Hi, next project. Our order-picking customers still push trolleys all day, and I want to offer them a self-driving warehouse platform with a two-tier picking top: a low deck for heavy goods, a shelf above it for totes, and a touchscreen facing the picker at one end. It should carry 1.2 t in all, up to 50 kg of that on the shelf, which has to hold two 600 x 400 totes. Top speed is 1.5 m/s. We'd build 200 a year.

To suit the aisles, keep it within 1,100 mm long, 800 wide and 1,450 high, and let it turn on the spot in a 1,250 mm circle. Deck no higher than 400 mm, shelf between 850 and 1,100, and no more than 260 kg empty for the tail lift. Floors are level but dusty, with shallow dips and 5 mm joints that it must cross from a standstill, fully loaded. It must stop from full speed within 1 m even if the power fails, and be built to ISO 3691-4. People will lean on the screen, say 100 N. The top has to come off without cutting or rewiring its leads.

It runs on 48 V and has to last 4.9 hours, our longest half shift, at a mean draw of 370 W. It must use our existing docks: two sprung contact bars, 145 and 179 mm above the floor, 58.4 V and 30 A, live once they sense battery voltage, with a coded magnet at 100 mm. We have our own cutting, machining, welding and coating, and regular suppliers for castings, forgings, mouldings, formed plastics, extrusions, gears, printed parts, springs and circuit boards.

# The design

**What the load asks of the wheels**

I plan on 200 kg empty, so 1,400 kg laden, or 13,700 N. The cases that size the running gear are:

- Rolling at 1.5 m/s: 13,700 N x 0.015 = 206 N.
- Pulling away at 0.5 m/s²: 1,400 x 0.5 = 700 N more.
- A 5 mm joint from rest.
- A power-off stop from 1.5 m/s.
- A twisted floor, with all the weight on two opposite corners.

**Keeping the driven wheels down**

| Choice | Option | Result |
|---|---|---|
| Drive axle | At one end, 300 mm from the middle | The far corner sweeps a 1,650 mm circle; too big |
| | In the middle | 1,103 mm circle; chosen |
| Suspension | Six wheels on a rigid frame | A dip under a driven wheel takes its grip |
| | Sprung drive wheels | Springs set for 3,400 N a wheel push 6,800 N; the empty robot weighs 1,960 N and would lift |
| | Linked rockers | Wheel load follows payload; chosen |
| Wheel support | On the reducer's shaft | 3,400 N and every side knock go into a 25 mm shaft |
| | On its own bearings | The reducer's shaft carries torque only; chosen |
| Lower covers | Bent sheet metal | The sloping shoulder can't be folded round an R130 corner |
| | Formed ABS | One simple tool per shape suits 200 a year; chosen |

Each side has a front rocker with the drive wheel and a castor, and a rear rocker with the other castor. A 40 mm link between them points at the axle. The pivots are 180 mm from the axle and 175 mm from the castor swivels. Each pivot carries 3,430 N, and a drive wheel gets 2 x 3,430 x 175/355 = 3,380 N. About half the weight is therefore on driven wheels, whatever the payload. Buffers stop the front rockers at 2° each way, which is 6 mm at the wheel.

On a twisted floor a pivot bears 6,870 N. With its 35 mm trail turned inward, a castor then takes 6,870 x 180/320 = 3,860 N, or 394 kg. I buy 600 kg twin-wheel castors.

**Wheel torque, needed and given**

| Case | Needed per wheel | Given |
|---|---|---|
| Rolling and pulling away | 906 N / 2 x 0.1 m = 45 N m | 65 N m rated |
| Both front castors at a 5 mm joint | Trailing, each bears 3,430 x 180/320 = 1,930 N; x 21.8/45 = 935 N each, so 94 N m, plus 10 rolling | 160 N m peak |
| Drive wheel at the joint | 3,380 N x 31.2 mm = 105 N m, plus 10 rolling | 160 N m peak |

The motor gives 2.4 N m, and 6 N m at peak, through 30:1 at 90%. At 4,300 rpm the 200 mm wheel runs at 1.5 m/s. The reducer is rated 120 N m, with a peak of 190.

Motor, brake and reducer lie in line with the wheel. The two drives meet back to back with 34 mm between them. The reducer reaches into a hollow spindle, and the hub runs round that on two 100 x 125 bearings centred within 1 mm of the tyre. A greased Oldham coupling takes up misalignment. At 160 N m the cap's two dogs bear 160 / (2 x 0.0325) = 2,460 N each on 12 x 6.7 mm, or about 30 MPa.

A spring-applied 4 N m brake on each motor gives 4 x 30 / 0.1 = 1,200 N at the floor. Two give 2,400 / 1,400 = 1.7 m/s², so the robot stops in 1.5² / (2 x 1.7) = 0.66 m. Each brake takes about 790 J of its 3 kJ.

**A deck over a serviceable middle**

The frame is mostly 6 mm plate, tabbed and welded. Four square tubes carry the deck beams 35 mm inboard of the rocker pivots, so the payload hardly bends the frame. With 1.2 t spread over the deck, its 286 mm overhang past the supports bends each beam by 6.3 N/mm x 286² / 2 = 258 N m, or about 56 MPa at its screw holes, within S355's 355. A 700 x 396 opening under the mat, closed by two ribbed hatches, reaches every unit on both electrical trays.

**A top that leaves the long sides open**

Four corner posts would stand in the picker's way. One 200 x 50 column at the charging end and two 28 mm posts under the screen leave both long sides free. Two 25 x 25 x 2 spines span about 850 mm between them. With 500 N spread over both, each sees 250 x 850 / 8 = 26.6 N m, or about 22 MPa. All 50 kg in one tote at mid-span makes it 250 x (850 / 4 - 400 / 8) = 40.6 N m, or 34 MPa of S235's 235, so the spines hold.

A 100 N push at the screen's top edge, 949 mm above the deck plate and taken by the posts alone, bends each by 50 N x 949 mm = 47 N m, or 48 MPa. At the screen's corner, twist adds 100 x 122 / 164 = 74 N to one post, over 586 mm: 92 MPa in all.

**Materials and processes at 200 a year**

| Pieces | Material | Process and what it asks |
|---|---|---|
| Frame plates, rockers, deck | S355 | Laser and saw, with turned pivot bosses, then weld; forks are milled and reamed afterwards, so their lugs carry 1 mm of stock |
| Bumper bars, cover brackets, deck supports | S235 | Laser, roll or bend; supports sawn from tube |
| Posts, shelf frame | S235 | Sawn tube and laser-cut plate, welded |
| Column | S235, 1.5 mm | Rolled corners, one welded seam at the back |
| Spindle, hub, cap, shafts | C45 | Turned; fits ground where bearings sit |
| Pivot and link pins | C45 | Induction hardened and ground |
| Coupling ring | Phosphor bronze | Turned, two milled slots |
| Motor housing, brake cover | 6061-T6 | Turned |
| Trays, ledge, waist, soffit | 5052-H32 | Laser and bend |
| Lower covers, band, shelf skin | ABS | Vacuum formed over raised tools, trimmed |
| Screen housing | ABS | Injection moulded, with draft |
| Mast | 6063-T6 | Extruded with its screw ports |
| Charging plate | Phenolic laminate, copper | Milled; laser-cut strips |

Bought parts include castors, press-on tyres, reducers, motor sets, brakes, encoders, bearings, battery, safety edges, scanners, cameras and electronics. The brief names no source for bending, rolling or induction hardening; one has to be agreed with the buyer.

**Power, docking and stopping**

The mean draw is 170 W for the electrics and 400 W of driving for half the time: 370 W. A 48 V, 45 Ah lithium iron phosphate pack, whose 16 cells in series give 51.2 V nominal, holds about 2,300 Wh. Using 80% gives 1,840 / 370 = 4.97 h.

The copper strips cover 130 to 161 mm and 163 to 194 mm above the floor, so the dock's bars land near their middles. A relay keeps them dead until a sensor behind the front cover sees the dock's magnet. Closed, it shows the dock the battery's voltage.

Two scanners at opposite corners, safety edges all round and a stop button at each end report to a safety controller. Two contactors in series cut the drives.

**Cables and dust**

The harness lies in 24 clips. Split rubber entries close the windows where cables leave the electrics for the wheel wells and drive bay, and motor leads hang free for the rockers' travel. Two filtered fans blow air in at the waist and a third lets it out through the drive bay, which keeps the electrics under slight pressure. The screen's lead runs down a post. Its 18 mm plug passes 22 mm holes, so the top lifts off with that lead finished. The column camera's lead goes down the column and through a 15 mm bush in the deck.

**Building and servicing it**

1. Weld, machine and coat the frame.
2. Build each side's rockers, castors and drive, lift them in from below and pin them from the side.
3. Fit the power tray, charging plate, battery and scanners.
4. Add ledge, waist, control tray and harness, then soffit and deck.
5. Fit band, covers, hatches and mat.
6. Bolt on column, shelf frame and mast; add shelf skin and screen.

A worn tyre is pressed off its hub with the bearings left in. The battery slides out at the screen end. Filter mats change from outside.

**Check against the brief**

| Target | Verdict |
|---|---|
| 1,100 x 800 x 1,450 mm | Met: 990 x 710 x 1,301, over safety edges and screen |
| 1,250 mm turning circle | Met: 1,103 mm |
| Deck 400, shelf 850 to 1,100 mm | Met: 355 and 975 mm |
| Two totes on the shelf | Met: they need 800 x 600; about 840 mm is clear before the screen, but only 794 of flat top at their 600 mm width, so two tote corners reach 6 mm over the shelf's rounded edge |
| 260 kg | 200 kg estimated; to be weighed |
| 1.2 t, 50 kg on the shelf | Not met yet off centre, where a castor can be overloaded. Wheels and castors within rating with the load centred; the fork plates, estimated at 150 MPa in a laden braking bend, need their welds' fatigue life worked out, then are to be tested |
| 1.5 m/s | Met by gearing |
| 5 mm joint from rest | Torque suffices; the drive wheels also need a friction of 31.2 / 95 = 0.33 at its edge; to be tested |
| Shallow dips, dust | Front rockers follow 6 mm at the wheel; both to be tested |
| Stop in 1 m | 0.66 m plus reaction, given a friction of 0.42; to be tested on the floor |
| 100 N on the screen | Posts at 92 MPa at worst, of S235's 235; housing to be tested |
| 48 V, 370 W, 4.9 h | 4.97 h calculated; two more scanners at 4 W make it 1,840 / 378 = 4.87 h, so the pack must then give 81%; to be tested |
| Existing docks | Heights, voltage and magnet matched; 30 A is within the 40 A fuse and 50 A relay; the buyer must say which bar is positive; docking to be tested |
| Removable top | Met for the screen's lead; the column camera's plug has to pass a 15 mm bush, so one that small must be chosen; to be tested |
| ISO 3691-4 | Not met yet: the scanners look over a person lying on the floor; the rest to be assessed |

Of these points I accept only the sill, which is twice the brief's joint. Braking grip and bench charging stay open. The off-centre load and the missing view near the floor are needs missed and must be met before release; the model that follows has neither load sensing nor low scanners:

- The load's centre must lie well inside the pivots' rectangle, 360 mm along and 480 mm across. Straight over one pivot, a full load would put (11,770 + 490) x 180/320 = 6,900 N on a 600 kg castor. The robot must sense a load too heavy or too far out and refuse to drive. How it senses that has still to be worked out, and so has what the castors bear, and whether it can tip, while goods are set down at the deck's edge.
- Braking forward unloads the drive wheels to an estimated 2,880 N, so full braking needs a friction of 0.42. On less the wheels slide and the stop grows longer, so the grip of the customers' dusty floors must be measured, and the top speed lowered where it falls short.
- The scanners look about 257 mm above the floor. Lower things are left to the depth cameras and safety edges. With 0.66 m needed to stop, the edges act too late for someone lying there, so at each end one more scanner must look out below 200 mm, the thickness of the lying test body in ISO 3691-4. The present two stay up, since lower down the wheels and forks would hide the long sides from them. That costs openings in the lower covers and 8 W; the present type is also too tall to go above the castors. Their pads' tops lie at 142 mm and rise 8 mm with the rockers, which leaves 212 - 150 = 62 mm under the top plate for a scanner of 86 mm, and that only beside the rocker plates and neck tubes, which reach 181 and 177 mm. Upright, the present type would also look out at 150 + 59 = 209 mm, which is too high. A flatter scanner, or a cut in the top plate with the present type hung upside down, and the view past the charging plate, have still to be worked out.
- A 10 mm sill takes nearly the whole peak torque, so it may need a run-up.
- A pack too flat to run the controller must be charged on the bench; the buyer has still to say whether that will do.

design.py (build123d, millimetres) builds the pieces and their assembly, and ends with product, the parts list, where each made piece names the folder of its shop programs. Its other words: bodies: what moves as one, the first standing still; joins: how the copies of a body hold; joints: a tree, each at 0 in the pose drawn; stops: copies that meet at the end of a range; loops: pins that close a linkage; couples: gears, screws, belts and cables; rolls: how it runs on the floor; cables: drawn only; order: each copy with the way it comes from, and how far; show: about six seconds of the product at work; along: threaded on before the wire is fixed; carries: the load of its use; yearly: how many are made in a year; spec: the ratings, loads, sizes and flows of such a product; drives: what moves each axis; tools: tool points with their payload; unit: two parts of one bought reducer or screw. Part 1 of 5:

FILE: design.py
"""Warehouse mobile robot with a two-tier picking top. The charging end is -x; left is -y."""
import functools
import math

from build123d import *


SIDES = (-1, 1)
CLEAR = {3: 3.4, 4: 4.5, 5: 5.5, 6: 6.6, 8: 9, 10: 11}  # clearance holes, ISO 273
PITCH = {3: 0.5, 4: 0.7, 5: 0.8, 6: 1, 8: 1.25, 10: 1.5}
SINK = 2.24  # countersunk head over its thread, ISO 10642
LEAD_IN = 0.5
SHEET, PLATE, PAD, SLAB = 3, 6, 8, 12  # steel thicknesses
PANEL = 2  # aluminium covers

# Body
LENGTH, WIDTH, CORNER = 950, 670, 130
WALL, RIM_LAND = 3, 3.8  # formed covers
COVER_R = 5
SEAM_X, SEAM_GAP = 335, 1
GROUND = 33
SHOULDER_CHAMFER, LEDGE_Z, LEDGE_INSET = 15, 220, 20
BUMPER_H, BUMPER_OUT = 25, 20
BUMPER_Z = GROUND + BUMPER_H / 2
END_EDGE_SCREWS, SIDE_EDGE_SCREWS = (-190, 0, 190), (-280, 0, 280)
END_LEAD_AT, SIDE_LEAD_AT, LEAD_D, LEAD_L, LEAD_HOLE, EDGE_PLAY = 95, -155, 10, 15, 12, 0.3  # the safety edges' sockets
COVER_LOW_Z, COVER_HIGH_Z = 68, 188
COVER_HOLE = 6.6  # M5, with room for the welded frame's scatter and the covers' growth
COVER_END_Y, COVER_LOW_X, COVER_HIGH_X, CORNER_SCREW_ANGLE = 195, 190, 315, 5
TONGUE_L, TONGUE_LAP, TONGUE_Z = 47, 12, (84, 202)
WAIST_L, WAIST_W, WAIST_R = 776, 510, 22
WAIST_CUT, WAIST_FLANGE, WAIST_SCREW_IN = 38, 20, 12
WAIST_GAP, FOAM, END_FOAM_L = 3, (690, 8, 4.5), 430  # foam tape seals the waist and takes up the frame's scatter, so the waist carries no load
WAIST_SIDE_SCREWS = [(x, WAIST_W / 2 - WAIST_SCREW_IN) for x in (-260, 90, 260)]
WAIST_END_SCREWS = [(WAIST_SCREW_IN - WAIST_L / 2, y) for y in (-195, 195)]
WAIST_SCREWS = WAIST_SIDE_SCREWS + WAIST_END_SCREWS
SWITCH_Z, BREAKER_Y, BREAKER_HOLE, BREAKER_PITCH, RELEASE_Y = 255, -60, 36, 54, 120  # main switch and brake release in the rear waist
INTAKE_Z, INTAKE_HOLE, INTAKE_Y = 256, 54, [BREAKER_Y + s * 90 for s in SIDES]  # two filter fans beside the main switch
LEDGE_OPENING, LEDGE_OPENING_X = (678, 460), -24
BAND_Z, BAND_TOP, BAND_UNDER, BAND_OVER = 288, 354, 10, 4
SOFFIT_Z, SOFFIT_INSET, SOFFIT_OPENING = BAND_Z + BAND_UNDER, 5, (730, 496)
DECK_Z, DECK_INSET, MAT = 346, 9, 3
DECK_TOP = DECK_Z + PLATE
BLOCK_L, BLOCK_W, BLOCK_SCREW_IN = 30, 20, 20
BLOCK_Z = SOFFIT_Z + PANEL
END_BLOCKS, SIDE_BLOCKS = (-180, 180), (-280, -90, 90, 280)
BUTTON_Y, BUTTON_Z, BUTTON_HOLE = 121, 322, 22.3  # IEC 60947-5-1, 22 mm
STOP_KEY, STOP_KEY_AT = 3.2, 11.4  # its keyway keeps the stop button from turning
NOTCH_W, NOTCH_TOP, NOTCH_FLARE, NOTCH_R = 100, 319, 37, 4
INSET_W, INSET_T, INSET_RECESS, INSET_SCREW_Y = 170, 20, 7, 72
EYE_Z, EYE_W, EYE_H, EYE_SCREW_Y = 308, 86, 11, 51
SIDE_EYE_Z, SIDE_EYE_D, SIDE_LAMP_X, SIDE_LAMP_D, SIDE_EYE_SCREW_X = 318, 14, 28, 9, 25
CHARGE_Z, CHARGE_W, CHARGE_H, CHARGE_T, CHARGE_PROUD = 162, 170, 64, 15, 1
STRIP_W, STRIP_T, STRIP_GAP, STRIP_SUNK = 136, 5, 2, 4
STRIP_SCREW = (56, 21)
CHARGE_SCREWS = [(s * 77, 0) for s in SIDES]
CHARGE_CORNER_SCREWS = [(s * 78, t * 26) for s in SIDES for t in SIDES]
SCANNER_XY, SCANNER_Z, SCANNER_W, SCANNER_BODY_H, SCANNER_H, SCANNER_D = (396, 260), 198, 60, 40, 86, 50
POCKET_GAP = 43  # from the scanner's axis to the pocket's walls, along x and y
LIGHT_Y, LIGHT_L = 275, 600
LIGHT_LEAD, GROMMET_HOLE = (LIGHT_L / 2 + 20, LIGHT_Y), 16

# Frame
TOP_Z = 212
FRAME_TOP, FLOOR_TOP = TOP_Z + PLATE, GROUND + PLATE
TOP_INSET = 22
FRAME_X, BAY_Y, BULKHEAD_X = 433, 125, 128
WALL_Y = BAY_Y + PLATE
ARCH_W, ARCH_TOP = 200, 176
WALL_WINDOW = (328, 130, 174, 120)  # x, z, length, height
BAR_T, BAR_H, BAR_END = 5, 45, 175  # the steel behind the safety edges
TAB_L, TAB_H, TAB_PLAY = 36, 5, 0.4
WALL_TABS, OUTRIGGER_TAB_Y = (-280, 0, 280), 165
BAY_WINDOW_X, BAY_WINDOW_L, WINDOW_W = 276, 264, 232
BAY_BRIDGE = (311, 26)  # x, width: across the battery bay, under the joint of control tray and ledge
FLOOR_WINDOW = (272, 204, 180)  # x, length, width
MOTOR_WINDOW_X, MOTOR_WINDOW_L = 75, 80
SIDE_WINDOW = (151, 200, 26)  # y, length, width; the control tray covers it
WHEEL_BAY_L, CORNER_WINDOW = 250, (385, -245, 70)  # x, y, diameter; the ledge covers both
OUTRIGGER_Z, GUSSET_Z = 44, 112
ROCKER_PLAY, ROCKER_GAP_TOP = 6, 186
FORK_WEB_T, FORK_WEB_LAND, FORK_WEB_CORNER = 4, 5, 6
FORK_WEB_Z = ROCKER_GAP_TOP + FORK_WEB_LAND  # its 3 mm fillets stay out of the rocker's way
EAR_W, EAR_SCREW_Y, EAR_SCREW_Z, END_PLATE_T = 39, 152, (140, 184), 4
FAN_Z, FAN_W, FAN_T, FAN_HOLE, FAN_PITCH, GUARD_T, FILTER_T = 130, 60, 25, 57, 50, 3, 8
DUCT_W, DUCT_H, DUCT_R, TRIM_T, TRIM_LIP = 64, 50, 12, 2, 3  # every window that cables pass has this size; a split rubber entry shuts it once their plugs are through
ENTRY_LIPS, MOTOR_ENTRY_LIPS = {-21: 6, -7: 6, 7: 6, 21: 6}, {-10: 9, 10: 5}  # place along the split: largest cable
BAY_DUCT, FORK_DUCT, TOP_DUCT = (80, 170), (163, 165), (270, 200)  # y and z, y and z, x and y
FLOOR_SCREW_X, FLOOR_SCREW_Y = (190, 290, 390), 108
FLOOR_SCREWS = [(x, s * FLOOR_SCREW_Y) for x in FLOOR_SCREW_X for s in SIDES]
BELLY_L, BELLY_PITCH = 324, (300, 180)
BRACKET_L, BRACKET_H, BRACKET_TALL, BRACKET_FLANGE, BRACKET_FLANGE_H, BRACKET_HOLE, BRACKET_T = 39, 48, 22, 28, 24, 17, 5
TUBE, TUBE_WALL, TUBE_R = 50, 3, 6
PIVOT_X, PIVOT_Y = 180, 240
BEAM_L, BEAM_W, BEAM_H, BEAM_WALL, BEAM_Y = 860, 60, 40, 3, 205
BEAM_HOLE, BEAM_ACCESS = 12, 22  # M10, with room for two weldments' scatter
BEAM_Z = DECK_Z - BEAM_H
SUPPORTS = [(t * PIVOT_X, s * BEAM_Y) for t in SIDES for s in SIDES]  # the deck's load goes straight down to the rockers' pivots
RIB_X, RIB_H = 356, 36
HATCH_L, HATCH_W, HATCH_R, HATCH_PLAY, HATCH_RIB_PITCH, FINGER_HOLE = 700, 396, 6, 1, 150, 25
LIFT_Y = 255
LEVEL_SCREWS, KEY_HOLE = [(338, 285), (400, 195), (435, 225)], 5
SCANNER_SCREW_R = 22

# Running gear
WHEEL_D, WHEEL_W, TRACK, TYRE_BORE = 200, 60, 560, 160
AXLE_Z = WHEEL_D / 2
CASTOR_X, CASTOR_Y, CASTOR_H, CASTOR_D, TRAIL = 355, 228, 130, 100, 35
CASTOR_PLATE, CASTOR_HOLES = (110, 135), (80, 105)
PIN_D, PIN_L, ROCK = 25, 101, 2
LUG_GAP, LUG_STOCK, LUG_W, LUG_NOSE, LUG_FACE_TOP = 74, 1, 70, 26, 126
BOSS_D, BOSS_L, BUSH_D, BUSH_L, BUSH_FLANGE_D, BUSH_FLANGE = 45, 70.6, 28, 21.5, 35, 1.5
KEEPER_W, KEEPER_H, KEEPER_DEPTH, KEEPER_SCREW = 52, 24, 4, (15, 21)
ROCKER_Y, ROCKER_BOTTOM, ROCKER_NOSE, ROCKER_R, ROCKER_EYE = 225, 30, 75, 30, 17
FRONT_KEEL, REAR_KEEL = (-PIVOT_X - 12, 64), (-PIVOT_X + 8, 53)  # the corner under the pivot
NECK, NECK_WALL, NECK_X, CHEEK_T, CHEEK_R = 35, 3, (-365, -170), 4, 30  # the torsion box from castor pad to pivot boss
LINK_ANGLE, LINK_FROM, LINK_L, LINK_EYE, LINK_PLAY = 40, 90, 40, 16, 1  # the link points at the axle
LINK_PIN_D, LINK_BUSH_D, LINK_END_D, LINK_GROOVE, LINK_CLIP_T = 16, 18, 12, 11.5, 1  # DIN 471, 12
LINK_END_PLAY = 0.55  # the link plates are as rolled, up to 8% over their thickness, and plated
BUFFER_D, BUFFER_H, BUFFER_EDGE, BUFFER_ARM = 25, 25, 2, 150
DRIVE_Y = ROCKER_Y + SLAB / 2  # the drive's stations are measured outward from the rocker's face
HUB_IN, WHEEL_IN = 13, TRACK / 2 - WHEEL_W / 2 - DRIVE_Y
WHEEL_OUT, TYRE_TIGHT, COLLAR_D = WHEEL_IN + WHEEL_W, 0.08, 166
BEARING_D, BEARING_OD, BEARING_W, BEARING_AT = 100, 125, 13, (27, 56)  # 61820
SHAFT_TIGHT, HUB_TIGHT, SLIDING = 0.01, 0.02, 0.02  # a bearing ring that turns is tight (k5, M6); one that stands still slides (g6, G6)
SEAL_D, SEAL_OD, SEAL_W = 110, 130, 12  # DIN 3760
CLIP_GROOVE, CLIP_T, CLIP_GROOVE_W = 96.5, 3, 3.15  # DIN 471, 100
SPINDLE_PILOT, SPINDLE_FLANGE_D, SPINDLE_FLANGE, SPINDLE_PCD, SPINDLE_END, SPINDLE_BORE = 6, 140, 10, 122, 80, 84
WEB_AT, WEB_T = 44, 10
CAP_D, CAP_T, CAP_PCD = COLLAR_D, 9, 142  # the tyre's ring lies between the hub's collar and the cap
COUPLING_D, COUPLING_BORE, COUPLING_PLAY, DOG_W, DOG_H, DOG_PLAY, DOG_FILLET = 80, 52, 0.3, 12, 7, 0.08, 4  # the Oldham coupling between reducer and cap
DRIVER_BOSS_D, DRIVER_FLANGE, DRIVER_TIGHT, PULLER_PCD = 44, (61, 66), 0.03, 62
REDUCER_D, REDUCER_PILOT, REDUCER_PCD, REDUCER_SHAFT, REDUCER_FLANGE, RATIO = 80, 60, 70, 25, 12, 30
OUTPUT_KEY, INPUT_KEY, BRAKE_KEY = (8, 28, 65), (6, 22, -44), (5, 16, -159)  # DIN 6885 A: width, length, station
MOTOR_FACE, MOTOR_D, MOTOR_PILOT, MOTOR_PILOT_L, MOTOR_PCD, MOTOR_SHAFT = -64, 104, 70, 5, 90, 19  # 80 frame servo flange
FRONT_BEARING, REAR_BEARING = (20, 42, 12, 27), (15, 32, 9, 20.4)  # 6004 and 6002: bore, outside, width, inner ring
FRONT_BEARING_AT, STACK_AT, GLAND_AT, MOTOR_BACK = -80, -88, -126, -138
STATOR_D, STATOR_BORE, STACK, WINDING, ROTOR_BORE, AIR_GAP = 85, 63, 23, 5.5, 51, 0.6
SHIELD_T, SHIELD_SPIGOT, SHIELD_PCD, PRELOAD_ROOM = 12, 3, 95, 1.5
BRAKE_AT = MOTOR_BACK - SHIELD_T
BRAKE_D, BRAKE_L, BRAKE_PCD, BRAKE_BORE = 87, 36.3, 72, 14
CUP_BORE, CUP_DEEP, CUP_FLOOR, BRAKE_SOCKET_R = 88, 44, 6, 32  # the cover over the brake
CUP_AT = BRAKE_AT + SHIELD_SPIGOT
ENCODER_AT = CUP_AT - CUP_DEEP - CUP_FLOOR
ENCODER_D, ENCODER_L, ENCODER_PITCH, ENCODER_PILOT, ENCODER_PILOT_L = 40, 16, 50, 36, 2
ENCODER_SHAFT, ENCODER_DEEP, ENCODER_FLAT, ENCODER_FLAT_L = 8, 7.5, 3, 10
GLAND_ANGLE, GLAND_H, GLAND_FLAT, GLAND_FLAT_L = 135, 25, 1.5, 24
O_RING_D, O_RING_CORD = 67.5, 1.5

# Electrics
TRAY, UNIT_FOOT, UNIT_FOOT_EDGE = 6, 2.5, 5
BATTERY, BATTERY_PLAY, CONNECTOR_W, CONNECTOR_FLANGE = (300, 237, 165), 0.5, 64, 4
SLIDE_L, SLIDE_W, SLIDE_H, SLIDE_T, BATTERY_SCREW_Y = 290, 25, 20, 5, 80
DOCK_SENSOR_Z, DOCK_SENSOR_D, DOCK_SENSOR_L, DOCK_SENSOR_GAP = 100, 12, 50, 2  # behind the front cover, under the charging plate
SLEEVE_D, SLEEVE_PROUD, PALM_T, WASHER_T = 8, 0.2, 1.7, 1.2  # the charging strips' terminals
POWER_TRAY_X, POWER_TRAY, POWER_Z = -260, (240, 240), FLOOR_TOP + TRAY
POWER_SCREWS = [(-x, y) for x, y in FLOOR_SCREWS[:4]]  # these lie under the hatch
CONTROL_TRAY_X, CONTROL_TRAY, CONTROL_Z = 92, (436, 340), FRAME_TOP + TRAY
CONTROL_SCREWS = [(x, s * 160) for x in (-112, 298) for s in SIDES]
# Each unit on a tray: its size, the pitch of the two M4 holes in its foot along x and y, and its places.
SWITCH_ROW = -25
SERVO = ((140, 40, 90), (152, 0), [(-225, s * 80) for s in SIDES])
CONTACTOR = ((42, 40, 60), (0, 52), [(x, SWITCH_ROW) for x in (-165, -210, -340)])  # the third is the charge relay
PRECHARGE = ((16, 34, 20), (0, 46), [(-245, SWITCH_ROW)])
CHARGE_FUSE = ((20, 40, 25), (0, 52), [(-265, SWITCH_ROW)])
BRAKE_RESISTOR = ((140, 30, 30), (152, 0), [(-225, 35)])
STANDBY = ((50, 70, 60), (0, 82), [(-340, 65)])
RETURN_POST = ((40, 36, 30), (0, 48), [(-340, -90)])
CONVERTER = ((74, 74, 32), (86, 0), [(90, 57), (90, 133)])
FUSE_HOLDER = ((16, 48, 25), (0, 60), [(290, -120)])
COMPUTER = ((130, 200, 55), (0, 212), [(210, -55)])
ROUTER = ((100, 80, 28), (0, 92), [(205, 115)])
SPEAKER = ((70, 70, 35), (82, 0), [(75, -18)])
DECK_SOCKET = ((20, 50, 30), (0, 62), [(290, 40)])
SPEAKER_HOLE, IMU_W, IMU_H, IMU_PITCH = 50, 40, 20, 52
TRAY_DUCTS = [(-MOTOR_WINDOW_X, 0), (MOTOR_WINDOW_X, -86)]
RAIL_XY, RAIL_L, RAIL_PITCH = (-40, 105), 150, 134
RAIL_W, RAIL_H = 35, 7.5  # IEC 60715 top hat rail
SAFETY = (110, 96, 60)
BOARD_XY, BOARD, BOARD_HOLES, STANDOFF_D, STANDOFF_L = (-40, -115), (120, 80, 1.6), (110, 70), 4.2, 12
BOARD_SOCKETS = {"supply": (-40, 25), "fan": (-20, 25), "docked": (20, 25), "drives": (40, 25), "left light": (-40, -25), "right light": (-20, -25), "safety": (20, -25), "serial": (40, -25)}
ANTENNA_X = 185
CLIP_ROOM, CLIP_WALL, CLIP_L, CLIP_FOOT, CLIP_MOUTH = (27, 21), 1.5, 12, 18, 2  # the harness clips
HARNESS_Y, HARNESS_LOW_Z, HARNESS_HIGH_Z, HARNESS_CROSS_X, BEAM_CLIPS = 165, 255, 295, -125, (-300, -130, 50, 140, 300)

# Picking top
COLUMN_X, COLUMN_D, COLUMN_W, COLUMN_R, COLUMN_T = -420, 50, 200, 18, 1.5
PLUG_H, PLUG_PLAY, PLUG_HOLES, PLUG_SCREW_Y, WINDOW_SCREW_Y = 25, 0.5, (20, 110), (-70, -30, 30, 70), 10
BUSH_HOLE, CABLE_HOLE = 20, 25
TOP_PLUG_D, TOP_PLUG_HOLE, RIB_ARCH = 18, 22, (50, 18)  # the screen's lead goes in and out with its plug on
SLOT_W, SLOT_EYE_Z, WINDOW_T, LENS_D = 36, 847, 3, 12
POST_X, POST_Y, POST_D, POST_WALL = 432, 82, 28, 2
FOOT_W, FOOT_SCREW_Y = 40, 54
SHELF_Z, SHELF_TOP, SHELF_R, SHELF_DRAFT = 945, 975, 8, 3
SHELF_WALL = 4
GROOVE_W, GROOVE_DEPTH = 8, 1.5
GROOVES = ([((-345, s * 116), (345, s * 116)) for s in SIDES] + [((t * 65, s * 292), (t * 280, s * 292)) for s in SIDES for t in SIDES]
           + [((-425, -130), (-425, 130))])
SPINE, SPINE_WALL, SPINE_R, SPINE_END = 25, 2, 4, 408
SPINE_Z = SHELF_TOP - SHELF_WALL - SPINE
HEAD_Z = SPINE_Z - PAD
HEAD_W, MAST_PLATE_X = 206, (345, 456)
RIM_SCREW_Z, RIM_SIDE_SCREWS, RIM_END_SCREWS = 956, (135, 227), (138, 193)
ARM_X, RIM_T, RIM_H, RIM_SIDE_L, RIM_END_L = (-330, -110, 110, 330), 5, 20, 686, 406
RIM_GAP, RIM_BUSH_D, RIM_BUSH_L, MAST_PLAY = 4, 8, 14, 3  # room for the scatter and the growth of formed skin and welded frame
ARM_Y, ARM_Z = POST_Y + SPINE / 2, SPINE_Z + SPINE / 2
BRACE_X, BRACE_Z = 210, 803
MAST_D, MAST_W, MAST_R, MAST_TOP = 40, 200, 12, 1150
MAST_SEAM = (2, 1)  # a groove down each narrow side: width, depth
MAST_WALL, MAST_PORTS, MAST_PORT_D, MAST_SCREW_Y, MAST_SCREW_Z = 3, (24, 100), 11, (-75, -30, 30, 75), -12
SCREEN_AT, SCREEN_TILT, SCREEN_W, SCREEN_R = (30, 62), 19, 244, 6  # the face's middle, ahead of and above the mast's top
SCREEN_H, BEZEL_T, BEZEL_R = 190, 6, 4
SCREEN_BACK = [(-82, -68), (26, -73), (102, -58)]  # three points of the back's arc: up the face, out of it
SCREEN_WALL, SCREEN_DRAFT, SCREEN_PULL, SOCKET_PLAY = 3, 1.5, 10, 0.3
DISPLAY, DISPLAY_GLASS, BEZEL_LIP, BEZEL_SCREWS, RIM_BATTEN = (221, 145), (211, 135), 2, (223.4, 160), (14, 172, 12)

UP = (Align.CENTER, Align.CENTER, Align.MIN)
DOWN = (Align.CENTER, Align.CENTER, Align.MAX)
CUT = Mode.SUBTRACT


def grid(pitch_x, pitch_y, x=0, y=0):
    """The four corners of a hole pattern."""
    return [(x + s * pitch_x / 2, y + t * pitch_y / 2) for s in SIDES for t in SIDES]


def circle(pcd, count, start=0):
    """The points of a bolt circle."""
    angles = [math.radians(start + k * 360 / count) for k in range(count)]
    return [(pcd / 2 * math.cos(a), pcd / 2 * math.sin(a)) for a in angles]


def opposite(points):
    """The points, and the same again at the opposite end of the robot."""
    return [*points, *[(-x, -y) for x, y in points]]


def foot_holes(unit):
    return [(s * unit[1][0] / 2, s * unit[1][1] / 2) for s in SIDES]


def base_holes(units):
    """Where the screws of the units' copies go into their tray."""
    return [(x + u, y + v) for unit in units for x, y in unit[2] for u, v in foot_holes(unit)]


def facing(point, way):
    """A place whose z axis points that way."""
    return Location(Plane(point, z_dir=way))


def holes(points, d):
    """Round holes in the sketch in hand."""
    with Locations(*points):
        Circle(d / 2, mode=CUT)


def countersinks(points, z, thread):
    """Holes for countersunk screws, downward from height z in the part in hand."""
    with Locations(*[(x, y, z) for x, y in points]):
        CounterSinkHole(CLEAR[thread] / 2, SINK * thread / 2, counter_sink_angle=90)


def blind_holes(places, d, depth):
    """Tapped or pilot holes into the part in hand, against each place's z axis."""
    with Locations(*places):
        Cylinder(d / 2, depth, align=DOWN, mode=CUT)


def section(points):
    """Half section of a turned piece from (diameter, station, chamfer) corners."""
    with BuildSketch(Plane.XZ) as half:
        Polygon(*[(d / 2, z) for d, z, *_ in points], align=None)
        for d, z, *edge in points:
            if edge:
                chamfer(half.vertices().sort_by_distance((d / 2, z))[0], edge[0])
    return half.sketch


def bent_section(points, thickness, radii):
    """Section of bent sheet: the points follow one face, the metal lies to their left, and each bend has its inside radius."""
    face = [Vector(p) for p in points]
    ways = [(b - a).normalized() for a, b in zip(face, face[1:])]
    left = [Vector(-w.Y, w.X) for w in ways]
    back = [p + (a + b) * (thickness / (1 + a.dot(b))) for p, a, b in zip(face, [left[0], *left], [*left, left[-1]])]
    with BuildSketch() as metal:
        Polygon(*face, *back[::-1], align=None)
        for k, radius in enumerate(radii, 1):
            inside, outside = (back[k], face[k]) if ways[k - 1].cross(ways[k]).Z > 0 else (face[k], back[k])
            fillet(metal.vertices().sort_by_distance(inside)[0], radius)
            fillet(metal.vertices().sort_by_distance(outside)[0], radius + thickness)
    return metal.sketch


def round_end(before, centre, radius, after):
    """The corner of a counterclockwise outline that, filleted with that radius, runs round the centre."""
    ways = [Vector(centre) - Vector(point) for point in (before, after)]
    a, b = (way.normalized().rotate(Axis.Z, s * math.degrees(math.asin(radius / way.length))) for way, s in zip(ways, SIDES))
    return Vector(centre) + (a + b).normalized() * (radius / math.sin(math.radians(a.get_angle(b)) / 2))


def filleted(corners):
    """An outline from (point, radius) corners; a radius of 0 leaves the corner sharp."""
    with BuildSketch() as outline:
        Polygon(*[point for point, _ in corners], align=None)
        for point, radius in corners:
            if radius:
                fillet(outline.vertices().sort_by_distance(Vector(point))[0], radius)
    return outline.sketch


def plan(inset=0):
    """The body's outline, set in by so much."""
    with BuildSketch() as outline:
        RectangleRounded(LENGTH - 2 * inset, WIDTH - 2 * inset, CORNER - inset)
    return outline.sketch


def scanner_pockets():
    """The two corners that are cut away for the scanners."""
    x, y = SCANNER_XY
    with BuildSketch() as pockets:
        for turn in (0, 180):
            with Locations(Rot(0, 0, turn)):
                Polygon((x - POCKET_GAP, WIDTH / 2), (x - POCKET_GAP, y - 3), (x, y - POCKET_GAP - 3), (LENGTH / 2, y - POCKET_GAP - 3 + LENGTH / 2 - x), (LENGTH / 2, WIDTH / 2), align=None)
    return pockets.sketch


def tube_section(w, h, wall, radius):
    with BuildSketch() as tube:
        RectangleRounded(w, h, radius)
        RectangleRounded(w - 2 * wall, h - 2 * wall, radius - wall, mode=CUT)
    return tube.sketch


# ---- Covers

@functools.cache
def hull(inset, bottom, top, under, over):
    """A solid of the body's outline with chamfers below and above; with an inset, the room inside that wall, open at both ends."""
    past = 1 if inset else 0
    grow = past + inset * math.tan(math.pi / 8)
    with BuildPart() as solid:
        extrude(Pos(0, 0, bottom - past) * plan(inset), top - bottom + 2 * past)
        chamfer(solid.edges().group_by(Axis.Z)[-1], over + grow)
        if under:
            chamfer(solid.edges().group_by(Axis.Z)[0], under + grow)
        fillet([edge for edge in solid.edges().filter_by(Plane.XY) if bottom + 1 < edge.center().Z < top - 1], COVER_R - inset)
    return solid.part


@functools.cache
def cover_ring(bottom, top, under, over):
    """The wall of the covers all round, its sloping rims trimmed blunt."""
    with BuildPart() as ring:
        add(hull(0, bottom, top, under, over))
        add(hull(WALL, bottom, top, under, over), mode=CUT)
        for slope, z in ((under, bottom), (over, top)):
            if slope:
                extrude(Pos(0, 0, z) * plan(slope + RIM_LAND), 2, both=True, mode=CUT)
    return ring.part


LOWER = (GROUND, LEDGE_Z, 0, SHOULDER_CHAMFER)
BAND = (BAND_Z, BAND_TOP, BAND_UNDER, BAND_OVER)
END_FACE = Plane((-LENGTH / 2, 0, 0), x_dir=(0, -1, 0), z_dir=(-1, 0, 0))  # its y is the height
SIDE_FACE = Plane((0, -WIDTH / 2, 0), x_dir=(1, 0, 0), z_dir=(0, -1, 0))
END_COVER_HOLES = {COVER_HOLE: [(s * COVER_END_Y, COVER_LOW_Z) for s in SIDES], CLEAR[4]: [(y, BUMPER_Z) for y in END_EDGE_SCREWS], LEAD_HOLE: [(END_LEAD_AT, BUMPER_Z)]}
SIDE_COVER_HOLES = {COVER_HOLE: [(s * x, z) for s in SIDES for x, z in ((COVER_LOW_X, COVER_LOW_Z), (COVER_HIGH_X, COVER_HIGH_Z))],
                    CLEAR[4]: [(x, BUMPER_Z) for x in SIDE_EDGE_SCREWS], LEAD_HOLE: [(SIDE_LEAD_AT, BUMPER_Z)]}
CORNER_SCREWS = [Location((CORNER - LENGTH / 2, s * (WIDTH / 2 - CORNER), COVER_LOW_Z), (0, 0, s * CORNER_SCREW_ANGLE)) * facing((0, s * CORNER, 0), (0, s, 0)) for s in SIDES]
BAND_END_HOLES = {BUTTON_HOLE: [(s * BUTTON_Y, BUTTON_Z) for s in SIDES]}
BAND_SIDE_HOLES = {SIDE_EYE_D + 0.5: [(0, SIDE_EYE_Z)], SIDE_LAMP_D + 0.5: [(s * SIDE_LAMP_X, SIDE_EYE_Z) for s in SIDES]}


def keep_end():
    """Trims the part in hand to what lies beyond the seams."""
    split(bisect_by=Plane.YZ.offset(-SEAM_X - SEAM_GAP / 2), keep=Keep.BOTTOM)


def keep_side():
    """Trims the part in hand to one side, between the seams."""
    Box(2 * SEAM_X - SEAM_GAP, WIDTH, 2 * DECK_TOP, align=(Align.CENTER, Align.MAX, Align.MIN), mode=Mode.INTERSECT)


def pierce(face, pattern):
    """Holes of each size through a cover's wall."""
    for d, points in pattern.items():
        blind_holes([face.location * Pos(*p) for p in points], d, WALL)


def make_rear_cover():
    with BuildPart() as cover:
        add(cover_ring(*LOWER))
        keep_end()
        pierce(END_FACE, END_COVER_HOLES)
        blind_holes(CORNER_SCREWS, COVER_HOLE, 2 * WALL)
    return cover.part


def charge_window():
    with BuildSketch() as window:
        with Locations((0, CHARGE_Z)):
            RectangleRounded(CHARGE_W + 1, CHARGE_H + 1, 3.5)
    return window.sketch


def make_front_cover():
    with BuildPart() as cover:
        add(make_rear_cover())
        extrude(END_FACE * charge_window(), -WALL, mode=CUT)
    return cover.part


def make_side_cover():
    with BuildPart() as cover:
        add(cover_ring(*LOWER))
        keep_side()
        pierce(SIDE_FACE, SIDE_COVER_HOLES)
    return cover.part


def make_cover_tongue():
    """Bonded into an end cover; it lies behind the side cover and shares its upper screw. Symmetric about its mid height."""
    height = TONGUE_Z[1] - TONGUE_Z[0]
    with BuildPart() as tongue:
        with BuildSketch():
            with Locations((SEAM_X + TONGUE_LAP - TONGUE_L / 2 - COVER_HIGH_X, 0)):
                RectangleRounded(TONGUE_L, height, 4)
            holes([(0, s * (COVER_HIGH_Z - sum(TONGUE_Z) / 2)) for s in SIDES], COVER_HOLE)
        extrude(amount=WALL / 2, both=True)
    return tongue.part


def notch(bottom, grow=0):
    """The flared recess of the depth camera, from that height upward."""
    spread = (NOTCH_TOP - bottom) * math.tan(math.radians(NOTCH_FLARE))
    half = NOTCH_W / 2 + grow
    with BuildSketch() as recess:
        Polygon((-half - spread, bottom), (half + spread, bottom), (half, NOTCH_TOP), (-half, NOTCH_TOP), align=None)
        fillet(recess.vertices().group_by(Axis.Y)[-1], NOTCH_R)
    return recess.sketch


def stop_keyway():
    with BuildSketch() as keyway:
        SlotCenterPoint((BUTTON_Y, BUTTON_Z + STOP_KEY_AT / 2), (BUTTON_Y, BUTTON_Z + STOP_KEY_AT), STOP_KEY)
    return keyway.sketch


def make_band_end():
    with BuildPart() as band:
        add(cover_ring(*BAND))
        keep_end()
        extrude(END_FACE * notch(BAND_Z - 5), -INSET_T, mode=CUT)
        pierce(END_FACE, BAND_END_HOLES)
        extrude(END_FACE * stop_keyway(), -WALL, mode=CUT)
    return band.part


def make_band_side():
    with BuildPart() as band:
        add(cover_ring(*BAND))
        keep_side()
        pierce(SIDE_FACE, BAND_SIDE_HOLES)
    return band.part


def make_band_block():
    """Bonded to the band and screwed to the deck; it stands on the soffit."""
    with BuildPart() as block:
        Box(BLOCK_L, BLOCK_W, DECK_Z - BLOCK_Z, align=DOWN)
        blind_holes([Pos(BLOCK_SCREW_IN - WALL - BLOCK_L / 2, 0)], 4, 14)
    return block.part


def make_inset_panel():
    """The recess behind the band's notch; it carries the depth camera. Its face lies on z = 0, and y is the height."""
    with BuildPart() as panel:
        with BuildSketch():
            with Locations((0, (BLOCK_Z + DECK_Z) / 2)):
                Rectangle(INSET_W, DECK_Z - BLOCK_Z)
        extrude(amount=-INSET_T)
        extrude(notch(BLOCK_Z - 5), -INSET_RECESS, mode=CUT)
        with BuildSketch():
            with Locations((0, EYE_Z)):
                SlotOverall(EYE_W, EYE_H)
        extrude(amount=-INSET_T, mode=CUT)
        blind_holes([facing((s * EYE_SCREW_Y, EYE_Z, -INSET_T), (0, 0, -1)) for s in SIDES], 3, 8)
        blind_holes([facing((s * INSET_SCREW_Y, DECK_Z, -INSET_T + 6), (0, 1, 0)) for s in SIDES], 4, 14)
    return panel.part


def make_ledge():
    with BuildPart() as ledge:
        with BuildSketch():
            add(plan(LEDGE_INSET))
            add(scanner_pockets(), mode=CUT)
            with Locations((LEDGE_OPENING_X, 0)):
                RectangleRounded(*LEDGE_OPENING, 8, mode=CUT)
            with Locations(*SUPPORTS):
                RectangleRounded(TUBE + 12, TUBE + 12, TUBE_R + 6, mode=CUT)
            holes(opposite(WAIST_SCREWS), CLEAR[4])
            holes(opposite(LEVEL_SCREWS), KEY_HOLE)  # the scanners are levelled with the covers on
        extrude(amount=PANEL)
    return ledge.part


WAIST_TOP = SOFFIT_Z - WAIST_GAP
WAIST_FACE = END_FACE.offset((WAIST_L - LENGTH) / 2)


def waist_foot(height):
    return bent_section([(0, height), (0, 0), (WAIST_FLANGE, 0)], PANEL, [PANEL])


def make_waist_side():
    with BuildPart() as waist:
        extrude(Plane((0, WAIST_W / 2, LEDGE_Z), x_dir=(0, -1, 0), z_dir=(-1, 0, 0)) * waist_foot(WAIST_TOP - LEDGE_Z), SEAM_X - SEAM_GAP / 2, both=True)
        blind_holes([Pos(*p, LEDGE_Z + PANEL) for p in WAIST_SIDE_SCREWS], CLEAR[4], PANEL)
    return waist.part


def make_front_waist():
    """From seam to seam: round one corner, and across the other behind the scanner."""
    x, y, seam, bend = WAIST_L / 2, WAIST_W / 2, SEAM_X + SEAM_GAP / 2, 2 * PANEL
    path = [(-seam, y), (-x, y), (-x, WAIST_CUT - y), (WAIST_CUT - x, -y), (-seam, -y)]
    foot, length = Plane((-x, 0, LEDGE_Z), x_dir=(1, 0, 0), z_dir=(0, -1, 0)), WAIST_W - 2 * WAIST_CUT - 20
    with BuildPart() as waist:
        extrude(Pos(0, 0, LEDGE_Z) * bent_section(path, PANEL, [WAIST_R - PANEL, PANEL, PANEL]), WAIST_TOP - LEDGE_Z, dir=(0, 0, 1))
        with Locations(foot):
            Box(2 * bend, 2 * (bend + 2), length + 2 * PANEL, mode=CUT)  # bend reliefs
        extrude(foot * waist_foot(bend + 2), length / 2, both=True)
        blind_holes([Pos(*p, LEDGE_Z + PANEL) for p in WAIST_END_SCREWS], CLEAR[4], PANEL)
    return waist.part


def make_rear_waist():
    """Carries the main switch, the brake release and the air filters, where a hand reaches them and a collision doesn't"""
    with BuildPart() as waist:
        add(make_front_waist())
        pierce(WAIST_FACE, {BREAKER_HOLE: [(BREAKER_Y, SWITCH_Z)], CLEAR[4]: [(BREAKER_Y + s * BREAKER_PITCH / 2, SWITCH_Z) for s in SIDES], BUTTON_HOLE: [(RELEASE_Y, SWITCH_Z)]})
        pierce(WAIST_FACE, {INTAKE_HOLE: [(y, INTAKE_Z) for y in INTAKE_Y], CLEAR[4]: [p for y in INTAKE_Y for p in grid(FAN_PITCH, FAN_PITCH, y, INTAKE_Z)]})
    return waist.part


def make_soffit():
    """Closes the band from below, outside the waist."""
    with BuildPart() as soffit:
        with BuildSketch():
            add(plan(SOFFIT_INSET))
            RectangleRounded(*SOFFIT_OPENING, 12, mode=CUT)
            with Locations(*[(s * (LENGTH / 2 - WALL - INSET_T - 13), 0) for s in SIDES]):
                RectangleRounded(30, 2 * EYE_SCREW_Y + 14, 3, mode=CUT)  # room for the depth cameras
            holes(opposite([LIGHT_LEAD]), GROMMET_HOLE)
        extrude(amount=PANEL)
    return soffit.part


def bumper_section():
    with BuildSketch() as rubber:
        Rectangle(BUMPER_OUT, BUMPER_H, align=(Align.MIN, Align.CENTER))
        fillet(rubber.vertices().group_by(Axis.X)[-1], 10)
    return rubber.sketch


def edge_socket(face, station):
    """The M8 socket on the back of the safety edge in hand: its lead is unplugged when the cover comes off"""
    with Locations(face.location * Pos(station, BUMPER_Z)):
        Cylinder(LEAD_D / 2, LEAD_L, align=DOWN)


def make_end_edge():
    """Safety edge on its bent carrier rail."""
    with BuildPart() as edge:
        extrude(Pos(0, 0, GROUND) * plan(-BUMPER_OUT), BUMPER_H)
        fillet(edge.edges().filter_by(Plane.XY), 10)
        with BuildSketch(Plane.XY.offset(GROUND)):
            RectangleRounded(LENGTH, WIDTH + 2 * EDGE_PLAY, CORNER)
        extrude(amount=BUMPER_H, mode=CUT)
        keep_end()
        blind_holes([facing((-LENGTH / 2, y, BUMPER_Z), (1, 0, 0)) for y in END_EDGE_SCREWS], 4, 8)
        edge_socket(END_FACE, END_LEAD_AT)
    return edge.part


def make_side_edge():
    with BuildPart() as edge:
        extrude(Plane((0, -WIDTH / 2, BUMPER_Z), x_dir=(0, -1, 0), z_dir=(-1, 0, 0)) * bumper_section(), SEAM_X - SEAM_GAP / 2, both=True)
        blind_holes([facing((x, -WIDTH / 2, BUMPER_Z), (0, 1, 0)) for x in SIDE_EDGE_SCREWS], 4, 8)
        edge_socket(SIDE_FACE, SIDE_LEAD_AT)
    return edge.part


# ---- Charging plate

# Each strip has one screw that holds it and one that is its terminal.
STRIP_TERMINALS, STRIP_FIXINGS = opposite([STRIP_SCREW]), opposite([(-STRIP_SCREW[0], STRIP_SCREW[1])])
PALM_AT = -CHARGE_T - SLEEVE_PROUD


def make_charge_block():
    """Insulator for the two charging strips; its face lies on z = 0."""
    with BuildPart() as block:
        with BuildSketch():
            RectangleRounded(CHARGE_W, CHARGE_H, 3)
        extrude(amount=-CHARGE_T)
        Box(STRIP_W + 0.5, CHARGE_H, STRIP_SUNK, align=DOWN, mode=CUT)
        blind_holes([Pos(*p) for p in STRIP_FIXINGS], CLEAR[5], CHARGE_T)
        blind_holes([Pos(*p) for p in STRIP_TERMINALS], SLEEVE_D + 0.5, CHARGE_T)
        countersinks(CHARGE_SCREWS, 0, 4)
        countersinks(CHARGE_CORNER_SCREWS, 0, 3)
    return block.part


def make_charge_strip():
    with BuildPart() as strip:
        with BuildSketch():
            with Locations((0, (CHARGE_H + STRIP_GAP) / 4)):
                RectangleRounded(STRIP_W, (CHARGE_H - STRIP_GAP) / 2, 1.5)
        extrude(amount=STRIP_T)
        countersinks([(s * STRIP_SCREW[0], STRIP_SCREW[1]) for s in SIDES], STRIP_T, 5)
    return strip.part


def make_contact_sleeve():
    """Copper from the strip to its ring terminal: neither the screw nor the laminate is in the current's way"""
    return make_ring(CLEAR[5], SLEEVE_D, -STRIP_SUNK - PALM_AT)


def make_ring_terminal():
    with BuildPart() as terminal:
        with BuildSketch():
            Circle(4.75)
            Rectangle(12, 5, align=(Align.MAX, Align.CENTER))
            Circle(2.65, mode=CUT)
        extrude(amount=PALM_T)
        with BuildSketch(Plane.YZ.offset(-11)):
            with Locations((0, 3)):
                Circle(2.75)
        extrude(amount=-12)  # crimped barrel
    return terminal.part


EAR_HOLES = [(s * EAR_SCREW_Y, z - CHARGE_Z) for s in SIDES for z in EAR_SCREW_Z]
END_PLATE_W, END_PLATE_H = 2 * (WALL_Y + EAR_W) - 4, 80
CHARGE_STAND = LENGTH / 2 + CHARGE_PROUD - CHARGE_T - FRAME_X - PANEL
CHARGE_LEADS = opposite([(15, STRIP_SCREW[1])])


def make_bay_panel():
    """Shuts the power bay's front, between the ears and the charge bracket, and carries the dock sensor; its origin lies behind the charging plate's middle"""
    half = [(BAY_Y - 1, FLOOR_TOP + 1), (BAY_Y - 1, GUSSET_Z + 2), (END_PLATE_W / 2, GUSSET_Z + 2), (END_PLATE_W / 2, TOP_Z - 1)]
    with BuildPart() as panel:
        with BuildSketch() as outline:
            Polygon(*[(y, z - CHARGE_Z) for y, z in half], *[(-y, z - CHARGE_Z) for y, z in half[::-1]], align=None)
            fillet(outline.vertices(), 2)
            holes(EAR_HOLES, CLEAR[6])
            holes(CHARGE_LEADS, GROMMET_HOLE)
            holes([(0, DOCK_SENSOR_Z - CHARGE_Z)], DOCK_SENSOR_D + 0.5)
        extrude(amount=PANEL)
    return panel.part


def make_charge_bracket():
    """Takes the dock's push into the frame; its feet lie on z = 0."""
    half, web, top = END_PLATE_W / 2, CHARGE_W / 2 + 12, CHARGE_STAND - END_PLATE_T
    hat = bent_section([(-half, 0), (-web, 0), (-web, top), (web, top), (web, 0), (half, 0)], END_PLATE_T, [END_PLATE_T] * 4)
    with BuildPart() as bracket:
        extrude(Plane.XZ * hat, END_PLATE_H / 2, both=True)
        with BuildSketch():
            RectangleRounded(STRIP_W, CHARGE_H - 2, 5)
        extrude(amount=CHARGE_STAND, mode=CUT)
        blind_holes([Pos(*p, END_PLATE_T) for p in EAR_HOLES], CLEAR[6], END_PLATE_T)
        blind_holes([Pos(*p, CHARGE_STAND) for p in CHARGE_SCREWS], 4, END_PLATE_T)
        blind_holes([Pos(*p, CHARGE_STAND) for p in CHARGE_CORNER_SCREWS], 3, END_PLATE_T)
    return bracket.part


# ---- Deck

BLOCK_PLACES = ([Pos(WALL + BLOCK_L / 2 - LENGTH / 2, y, DECK_Z) for y in END_BLOCKS]
                + [Location((x, WALL + BLOCK_L / 2 - WIDTH / 2, DECK_Z), (0, 0, 90)) for x in SIDE_BLOCKS])
BAND_SCREWS = opposite([(BLOCK_SCREW_IN - LENGTH / 2, y) for y in END_BLOCKS] + [(x, BLOCK_SCREW_IN - WIDTH / 2) for x in SIDE_BLOCKS])
FITTING_SCREWS = opposite([(WALL + INSET_T - 6 - LENGTH / 2, s * INSET_SCREW_Y) for s in SIDES] + [(s * SIDE_EYE_SCREW_X, BLOCK_SCREW_IN - WIDTH / 2) for s in SIDES])
COLUMN_SCREWS = grid(*PLUG_HOLES, COLUMN_X)
POSTS = [(POST_X, s * POST_Y) for s in SIDES]
FOOT_SCREWS = [(POST_X, s * FOOT_SCREW_Y) for s in SIDES]


def make_deck_plate():
    with BuildPart() as deck:
        with BuildSketch():
            add(plan(DECK_INSET))
            RectangleRounded(HATCH_L, HATCH_W, HATCH_R, mode=CUT)
            holes(SUPPORTS, BEAM_ACCESS + 4)
            holes(grid(2 * PIVOT_X, 2 * LIFT_Y), 8)  # M8, for lifting eyes under the mat
            holes(COLUMN_SCREWS + FOOT_SCREWS, CLEAR[8])
            holes([(COLUMN_X, 0)], BUSH_HOLE)
            holes(POSTS, POST_D + 0.5)
        extrude(amount=PLATE)
        countersinks(BAND_SCREWS + FITTING_SCREWS, PLATE, 4)
    return deck.part


def make_deck_hatch():
    """Two ribbed halves lie on the beams, under the mat; every unit on the trays is changed through their opening"""
    with BuildPart() as hatch:
        with BuildSketch():
            RectangleRounded(HATCH_L / 2 - 2 * HATCH_PLAY, HATCH_W - 2 * HATCH_PLAY, HATCH_R - HATCH_PLAY)
            holes([(s * HATCH_RIB_PITCH / 2, s * HATCH_W / 4) for s in SIDES], FINGER_HOLE)
        extrude(amount=PLATE)
    return hatch.part


def make_hatch_rib():
    with BuildPart() as rib:
        with BuildSketch() as outline:
            Rectangle(2 * BEAM_Y - BEAM_W - 4 * HATCH_PLAY, RIB_H, align=(Align.CENTER, Align.MAX))
            chamfer(outline.vertices().group_by(Axis.Y)[0], RIB_H / 2)
        extrude(amount=PLATE / 2, both=True)
    return rib.part


def make_deck_beam():
    """Lies along x on the deck supports; the screws reach its lower wall through the upper one."""
    stations = [x for x, y in SUPPORTS if y > 0]
    with BuildPart() as beam:
        extrude(Plane.YZ * tube_section(BEAM_W, BEAM_H, BEAM_WALL, TUBE_R), BEAM_L / 2, both=True)
        blind_holes([Pos(x, 0, BEAM_H / 2) for x in stations], BEAM_ACCESS, BEAM_WALL)
        blind_holes([facing((x, 0, -BEAM_H / 2), (0, 0, -1)) for x in stations], BEAM_HOLE, BEAM_WALL)
    return beam.part


def make_deck_rib():
    """Its arch lets the plugs of the top's leads pass between rib and soffit"""
    with BuildPart() as rib:
        with BuildSketch() as outline:
            Rectangle(2 * BEAM_Y - BEAM_W, RIB_H, align=(Align.CENTER, Align.MAX))
            chamfer(outline.vertices().group_by(Axis.Y)[-1], 6)
            with Locations((POST_Y, -RIB_H)):
                SlotOverall(RIB_ARCH[0], 2 * RIB_ARCH[1], mode=CUT)
        extrude(amount=PLATE / 2, both=True)
    return rib.part


def make_column_pad():
    with BuildPart() as pad:
        with BuildSketch():
            RectangleRounded(COLUMN_D, PLUG_HOLES[1] + 50, 6)
            holes(grid(*PLUG_HOLES), 8)
            holes([(0, 0)], CABLE_HOLE)
        extrude(amount=PAD)
    return pad.part

def make_post_pad():
    with BuildPart() as pad:
        with BuildSketch():
            RectangleRounded(26, 2 * FOOT_SCREW_Y + 24, 6)
            holes([(0, y) for _, y in FOOT_SCREWS], 8)
        extrude(amount=PAD)
    return pad.part


def make_mat():
    """Lies inside the band's rim, located by column and posts."""
    with BuildPart() as mat:
        with BuildSketch():
            add(plan(DECK_INSET))
            with Locations((COLUMN_X, 0)):
                RectangleRounded(COLUMN_D + 1, COLUMN_W + 1, COLUMN_R + 0.5, mode=CUT)
            with Locations(*[(POST_X, s * (POST_Y + FOOT_SCREW_Y) / 2) for s in SIDES]):
                SlotCenterToCenter(POST_Y - FOOT_SCREW_Y, FOOT_W + 1, rotation=90, mode=CUT)
            with Locations((-LENGTH / 2, 0), *[(LENGTH / 2, y) for _, y in POSTS]):
                Rectangle(2 * (LENGTH / 2 - POST_X), 0.8, mode=CUT)  # slits, so that it comes off round them
        extrude(amount=MAT)
    return mat.part


# ---- Picking top

def make_column():
    """One rolled shell, welded down the middle of its back."""
    height = HEAD_Z - DECK_TOP
    with BuildPart() as column:
        extrude(tube_section(COLUMN_D, COLUMN_W, COLUMN_T, COLUMN_R), height)
        with Locations((COLUMN_D / 2, 0, 0)):
            Box(3 * COLUMN_T, 0.2, height, align=UP, mode=CUT)  # the seam's root gap
        with BuildSketch(Plane.YZ):
            with Locations((0, height)):
                SlotCenterToCenter(2 * (HEAD_Z - SLOT_EYE_Z), SLOT_W + 0.5, rotation=90)
        extrude(amount=-COLUMN_D, mode=CUT)
        blind_holes([facing((COLUMN_D / 2, y, z), (1, 0, 0)) for y in PLUG_SCREW_Y for z in (PLUG_H / 2, height - PLUG_H / 2)], CLEAR[6], COLUMN_T)
    return column.part


PLUG_D = COLUMN_D - 2 * COLUMN_T - PLUG_PLAY


def plug_outline():
    with BuildSketch() as outline:
        with Locations((PLUG_PLAY / 2, 0)):
            RectangleRounded(PLUG_D, COLUMN_W - 2 * COLUMN_T - 2 * PLUG_PLAY, COLUMN_R - COLUMN_T + 1)
    return outline.sketch


def make_column_plug():
    """Bolted to deck or shelf; the column slips over it and is screwed against its back."""
    with BuildPart() as plug:
        extrude(plug_outline(), PLUG_H)
        chamfer(plug.edges().group_by(Axis.Z)[-1], 1)
        blind_holes([Pos(*p, PLUG_H) for p in grid(*PLUG_HOLES)], CLEAR[8], PLUG_H)
        blind_holes([Pos(0, 0, PLUG_H)], CABLE_HOLE, PLUG_H)
        blind_holes([facing((COLUMN_D / 2 - COLUMN_T, y, PLUG_H / 2), (1, 0, 0)) for y in PLUG_SCREW_Y], 6, 16)
        blind_holes([facing((PLUG_PLAY / 2 - PLUG_D / 2, s * WINDOW_SCREW_Y, PLUG_H / 2), (-1, 0, 0)) for s in SIDES], 4, 9)
    return plug.part


WINDOW_SCREWS = [(s * WINDOW_SCREW_Y, HEAD_Z - SLOT_EYE_Z - PLUG_H / 2) for s in SIDES]


def make_column_window():
    """A dark plate that fills the column's slot and carries the camera; screwed to the upper plug."""
    with BuildPart() as window:
        with BuildSketch():
            Rectangle(SLOT_W, HEAD_Z - SLOT_EYE_Z, align=(Align.CENTER, Align.MIN))
            Circle(SLOT_W / 2)
            holes([(0, 0)], LENS_D + 0.3)
        extrude(amount=WINDOW_T)
        countersinks(WINDOW_SCREWS, WINDOW_T, 4)
    return window.part


def make_post():
    """Its lower end stands in the deck plate as a pilot; the screen's cable runs inside."""
    with BuildPart() as post:
        with BuildSketch():
            Circle(POST_D / 2)
            Circle(POST_D / 2 - POST_WALL, mode=CUT)
        extrude(amount=HEAD_Z - DECK_Z)
    return post.part


def make_post_foot():
    reach = POST_Y - FOOT_SCREW_Y
    with BuildPart() as foot:
        with BuildSketch():
            with Locations((0, -reach / 2)):
                SlotCenterToCenter(reach, FOOT_W, rotation=90)
            holes([(0, 0)], POST_D + 0.3)
        extrude(amount=PAD)
        countersinks([(0, -reach)], PAD, 8)
    return foot.part


def make_brace_arm():
    """Runs along x from its mitre to the post, round which it is coped."""
    reach = POST_X - BRACE_X
    with BuildPart() as arm:
        extrude(Plane.YZ.offset(-SPINE) * tube_section(SPINE, SPINE, SPINE_WALL, SPINE_R), SPINE + reach - 10)
        split(bisect_by=Plane(z_dir=(1, 0, -1), origin=(0, 0, 0)))
        with Locations((reach, 0, 0)):
            Cylinder(POST_D / 2, 2 * SPINE, mode=CUT)
    return arm.part


def make_brace_riser():
    with BuildPart() as riser:
        extrude(Plane.XY.offset(-SPINE) * tube_section(SPINE, SPINE, SPINE_WALL, SPINE_R), SPINE + SPINE_Z - BRACE_Z)
        split(bisect_by=Plane(z_dir=(-1, 0, 1), origin=(0, 0, 0)))
    return riser.part


# The rim rails lean with the skin's wall, and stand clear of it; spines and arms are bevelled to meet them.
SHELF_LEAN = math.tan(math.radians(SHELF_DRAFT))
RIM_FACES = [face.location * Pos(0, RIM_SCREW_Z, (SHELF_Z - RIM_SCREW_Z) * SHELF_LEAN) * Rot(-SHELF_DRAFT, 0, 0) for face in (END_FACE, SIDE_FACE)]
RIM_STATIONS = [[(s * u, 0) for s in SIDES for u in stations] for stations in (RIM_END_SCREWS, RIM_SIDE_SCREWS)]
RIM_WALL = SHELF_WALL * math.cos(math.radians(SHELF_DRAFT))
RIM_INSET = SHELF_WALL + (ARM_Z - SHELF_Z) * SHELF_LEAN + (RIM_GAP + RIM_T) / math.cos(math.radians(SHELF_DRAFT))
SPINE_L, ARM_L = SPINE_END + LENGTH / 2 - RIM_INSET, WIDTH / 2 - RIM_INSET - ARM_Y


def shelf_tube(length, bevel=0):
    """Square tube along x from the origin, its far end leaning back by the bevel."""
    with BuildPart() as tube:
        extrude(Plane.YZ * tube_section(SPINE, SPINE, SPINE_WALL, SPINE_R), length + SPINE)
        split(bisect_by=Plane((length, 0, 0), z_dir=(-1, 0, -math.tan(math.radians(bevel)))))
    return tube.part


def make_shelf_spine():
    return shelf_tube(SPINE_L, SHELF_DRAFT)


def make_shelf_arm():
    """As high as the spine, so that it is welded all round"""
    return shelf_tube(ARM_L, SHELF_DRAFT)


def make_shelf_tie():
    """Carries the arms' moment from spine to spine"""
    return shelf_tube(2 * POST_Y - SPINE)


def rim_rail(length, screws):
    """Joins the tubes' ends and carries the bushes for the skin's screws; its outer face lies on z = 0."""
    with BuildPart() as rail:
        Box(length, RIM_H, RIM_T, align=DOWN)
        blind_holes([Pos(*p) for p in screws], RIM_BUSH_D, RIM_T)
    return rail.part


def make_end_rail():
    return rim_rail(RIM_END_L, RIM_STATIONS[0])


def make_side_rail():
    return rim_rail(RIM_SIDE_L, RIM_STATIONS[1])


def make_rim_bush():
    """Run out from inside until its face, z = 0, meets the skin; the skin's screw then clamps without drawing the wall in"""
    with BuildPart() as bush:
        revolve(section([(4, -RIM_BUSH_L), (RIM_BUSH_D, -RIM_BUSH_L, LEAD_IN), (RIM_BUSH_D, 0), (4, 0)]), Axis.Z)
        with BuildSketch(Plane.XY.offset(-RIM_BUSH_L)):
            RegularPolygon(2.5, 6, major_radius=False)
        extrude(amount=4, mode=CUT)
    return bush.part


def make_column_head():
    with BuildPart() as head:
        with BuildSketch():
            RectangleRounded(COLUMN_D + 6, HEAD_W, 8)
            holes(grid(*PLUG_HOLES), 8)
        extrude(amount=PAD)
    return head.part


def make_mast_plate():
    """Joins the posts, the spines and the mast; its origin lies under the mast."""
    x0, x1 = (x - POST_X for x in MAST_PLATE_X)
    with BuildPart() as plate:
        with BuildSketch():
            with Locations(((x0 + x1) / 2, 0)):
                RectangleRounded(x1 - x0, HEAD_W, 8)
            holes(grid(*MAST_PORTS), CLEAR[6])
            holes([(0, s * POST_Y) for s in SIDES], TOP_PLUG_HOLE)
        extrude(amount=PAD)
    return plate.part


@functools.cache
def shelf_body(inset, past=0, ease=0):
    """The shelf's outside or, with an inset, the room in it, which is also its forming tool."""
    with BuildPart() as shelf:
        extrude(Pos(0, 0, -past) * plan(inset - past * SHELF_LEAN), SHELF_TOP - SHELF_Z - inset + past, taper=SHELF_DRAFT)
        fillet(shelf.edges().group_by(Axis.Z)[-1], SHELF_R - inset + ease)
    return shelf.part


def mast_opening():
    with BuildSketch() as opening:
        with Locations((POST_X, 0)):
            RectangleRounded(MAST_D + 2 * MAST_PLAY, MAST_W + 2 * MAST_PLAY, MAST_R + MAST_PLAY)
    return opening.sketch


RIMS = [RIM_FACES[0], RIM_FACES[1], Rot(0, 0, 180) * RIM_FACES[1]]  # front, left, right
RIM_SCREWS = [rim * Pos(*p) for rim, stations in zip(RIMS, [*RIM_STATIONS, RIM_STATIONS[1]]) for p in stations]


def make_shelf_skin():
    top = SHELF_TOP - SHELF_Z
    with BuildPart() as skin:
        add(shelf_body(0))
        add(shelf_body(SHELF_WALL, 1), mode=CUT)
        extrude(Pos(0, 0, top) * mast_opening(), -2 * SHELF_WALL, mode=CUT)
        with BuildSketch(Plane.XY.offset(top)):
            for a, b in GROOVES:
                SlotCenterPoint((Vector(a) + Vector(b)) / 2, b, GROOVE_W)
        extrude(amount=-GROOVE_DEPTH, mode=CUT)
        blind_holes([Pos(0, 0, -SHELF_Z) * place for place in RIM_SCREWS], CLEAR[5], 2 * SHELF_WALL)
    return skin.part


def mast_section():
    """Hollow extrusion with four screw ports at the core size of M6."""
    with BuildSketch() as metal:
        add(tube_section(MAST_D, MAST_W, MAST_WALL, MAST_R))
        with Locations(*grid(*MAST_PORTS)):
            Circle(MAST_PORT_D / 2)
        with Locations(*grid(MAST_D - MAST_PORT_D + MAST_WALL, MAST_PORTS[1])):
            Rectangle(MAST_PORT_D - MAST_WALL, MAST_PORT_D)
        holes(grid(*MAST_PORTS), 5)
        with Locations(*[(0, s * MAST_W / 2) for s in SIDES]):
            RectangleRounded(MAST_SEAM[0], 2 * MAST_SEAM[1], 0.4, mode=CUT)
    return metal.sketch


def make_mast():
    height = MAST_TOP - SPINE_Z
    with BuildPart() as mast:
        extrude(mast_section(), height)
        blind_holes([facing((*p, 0), (0, 0, -1)) for p in grid(*MAST_PORTS)], 6, 18)
        blind_holes([facing((MAST_D / 2, y, height + MAST_SCREW_Z), (1, 0, 0)) for y in MAST_SCREW_Y], 3.5, MAST_WALL)
    return mast.part


# The screen's pieces have their origin in the middle of its face; y runs up the face and z out of it.
SCREEN_OUT = (math.cos(math.radians(SCREEN_TILT)), 0, math.sin(math.radians(SCREEN_TILT)))
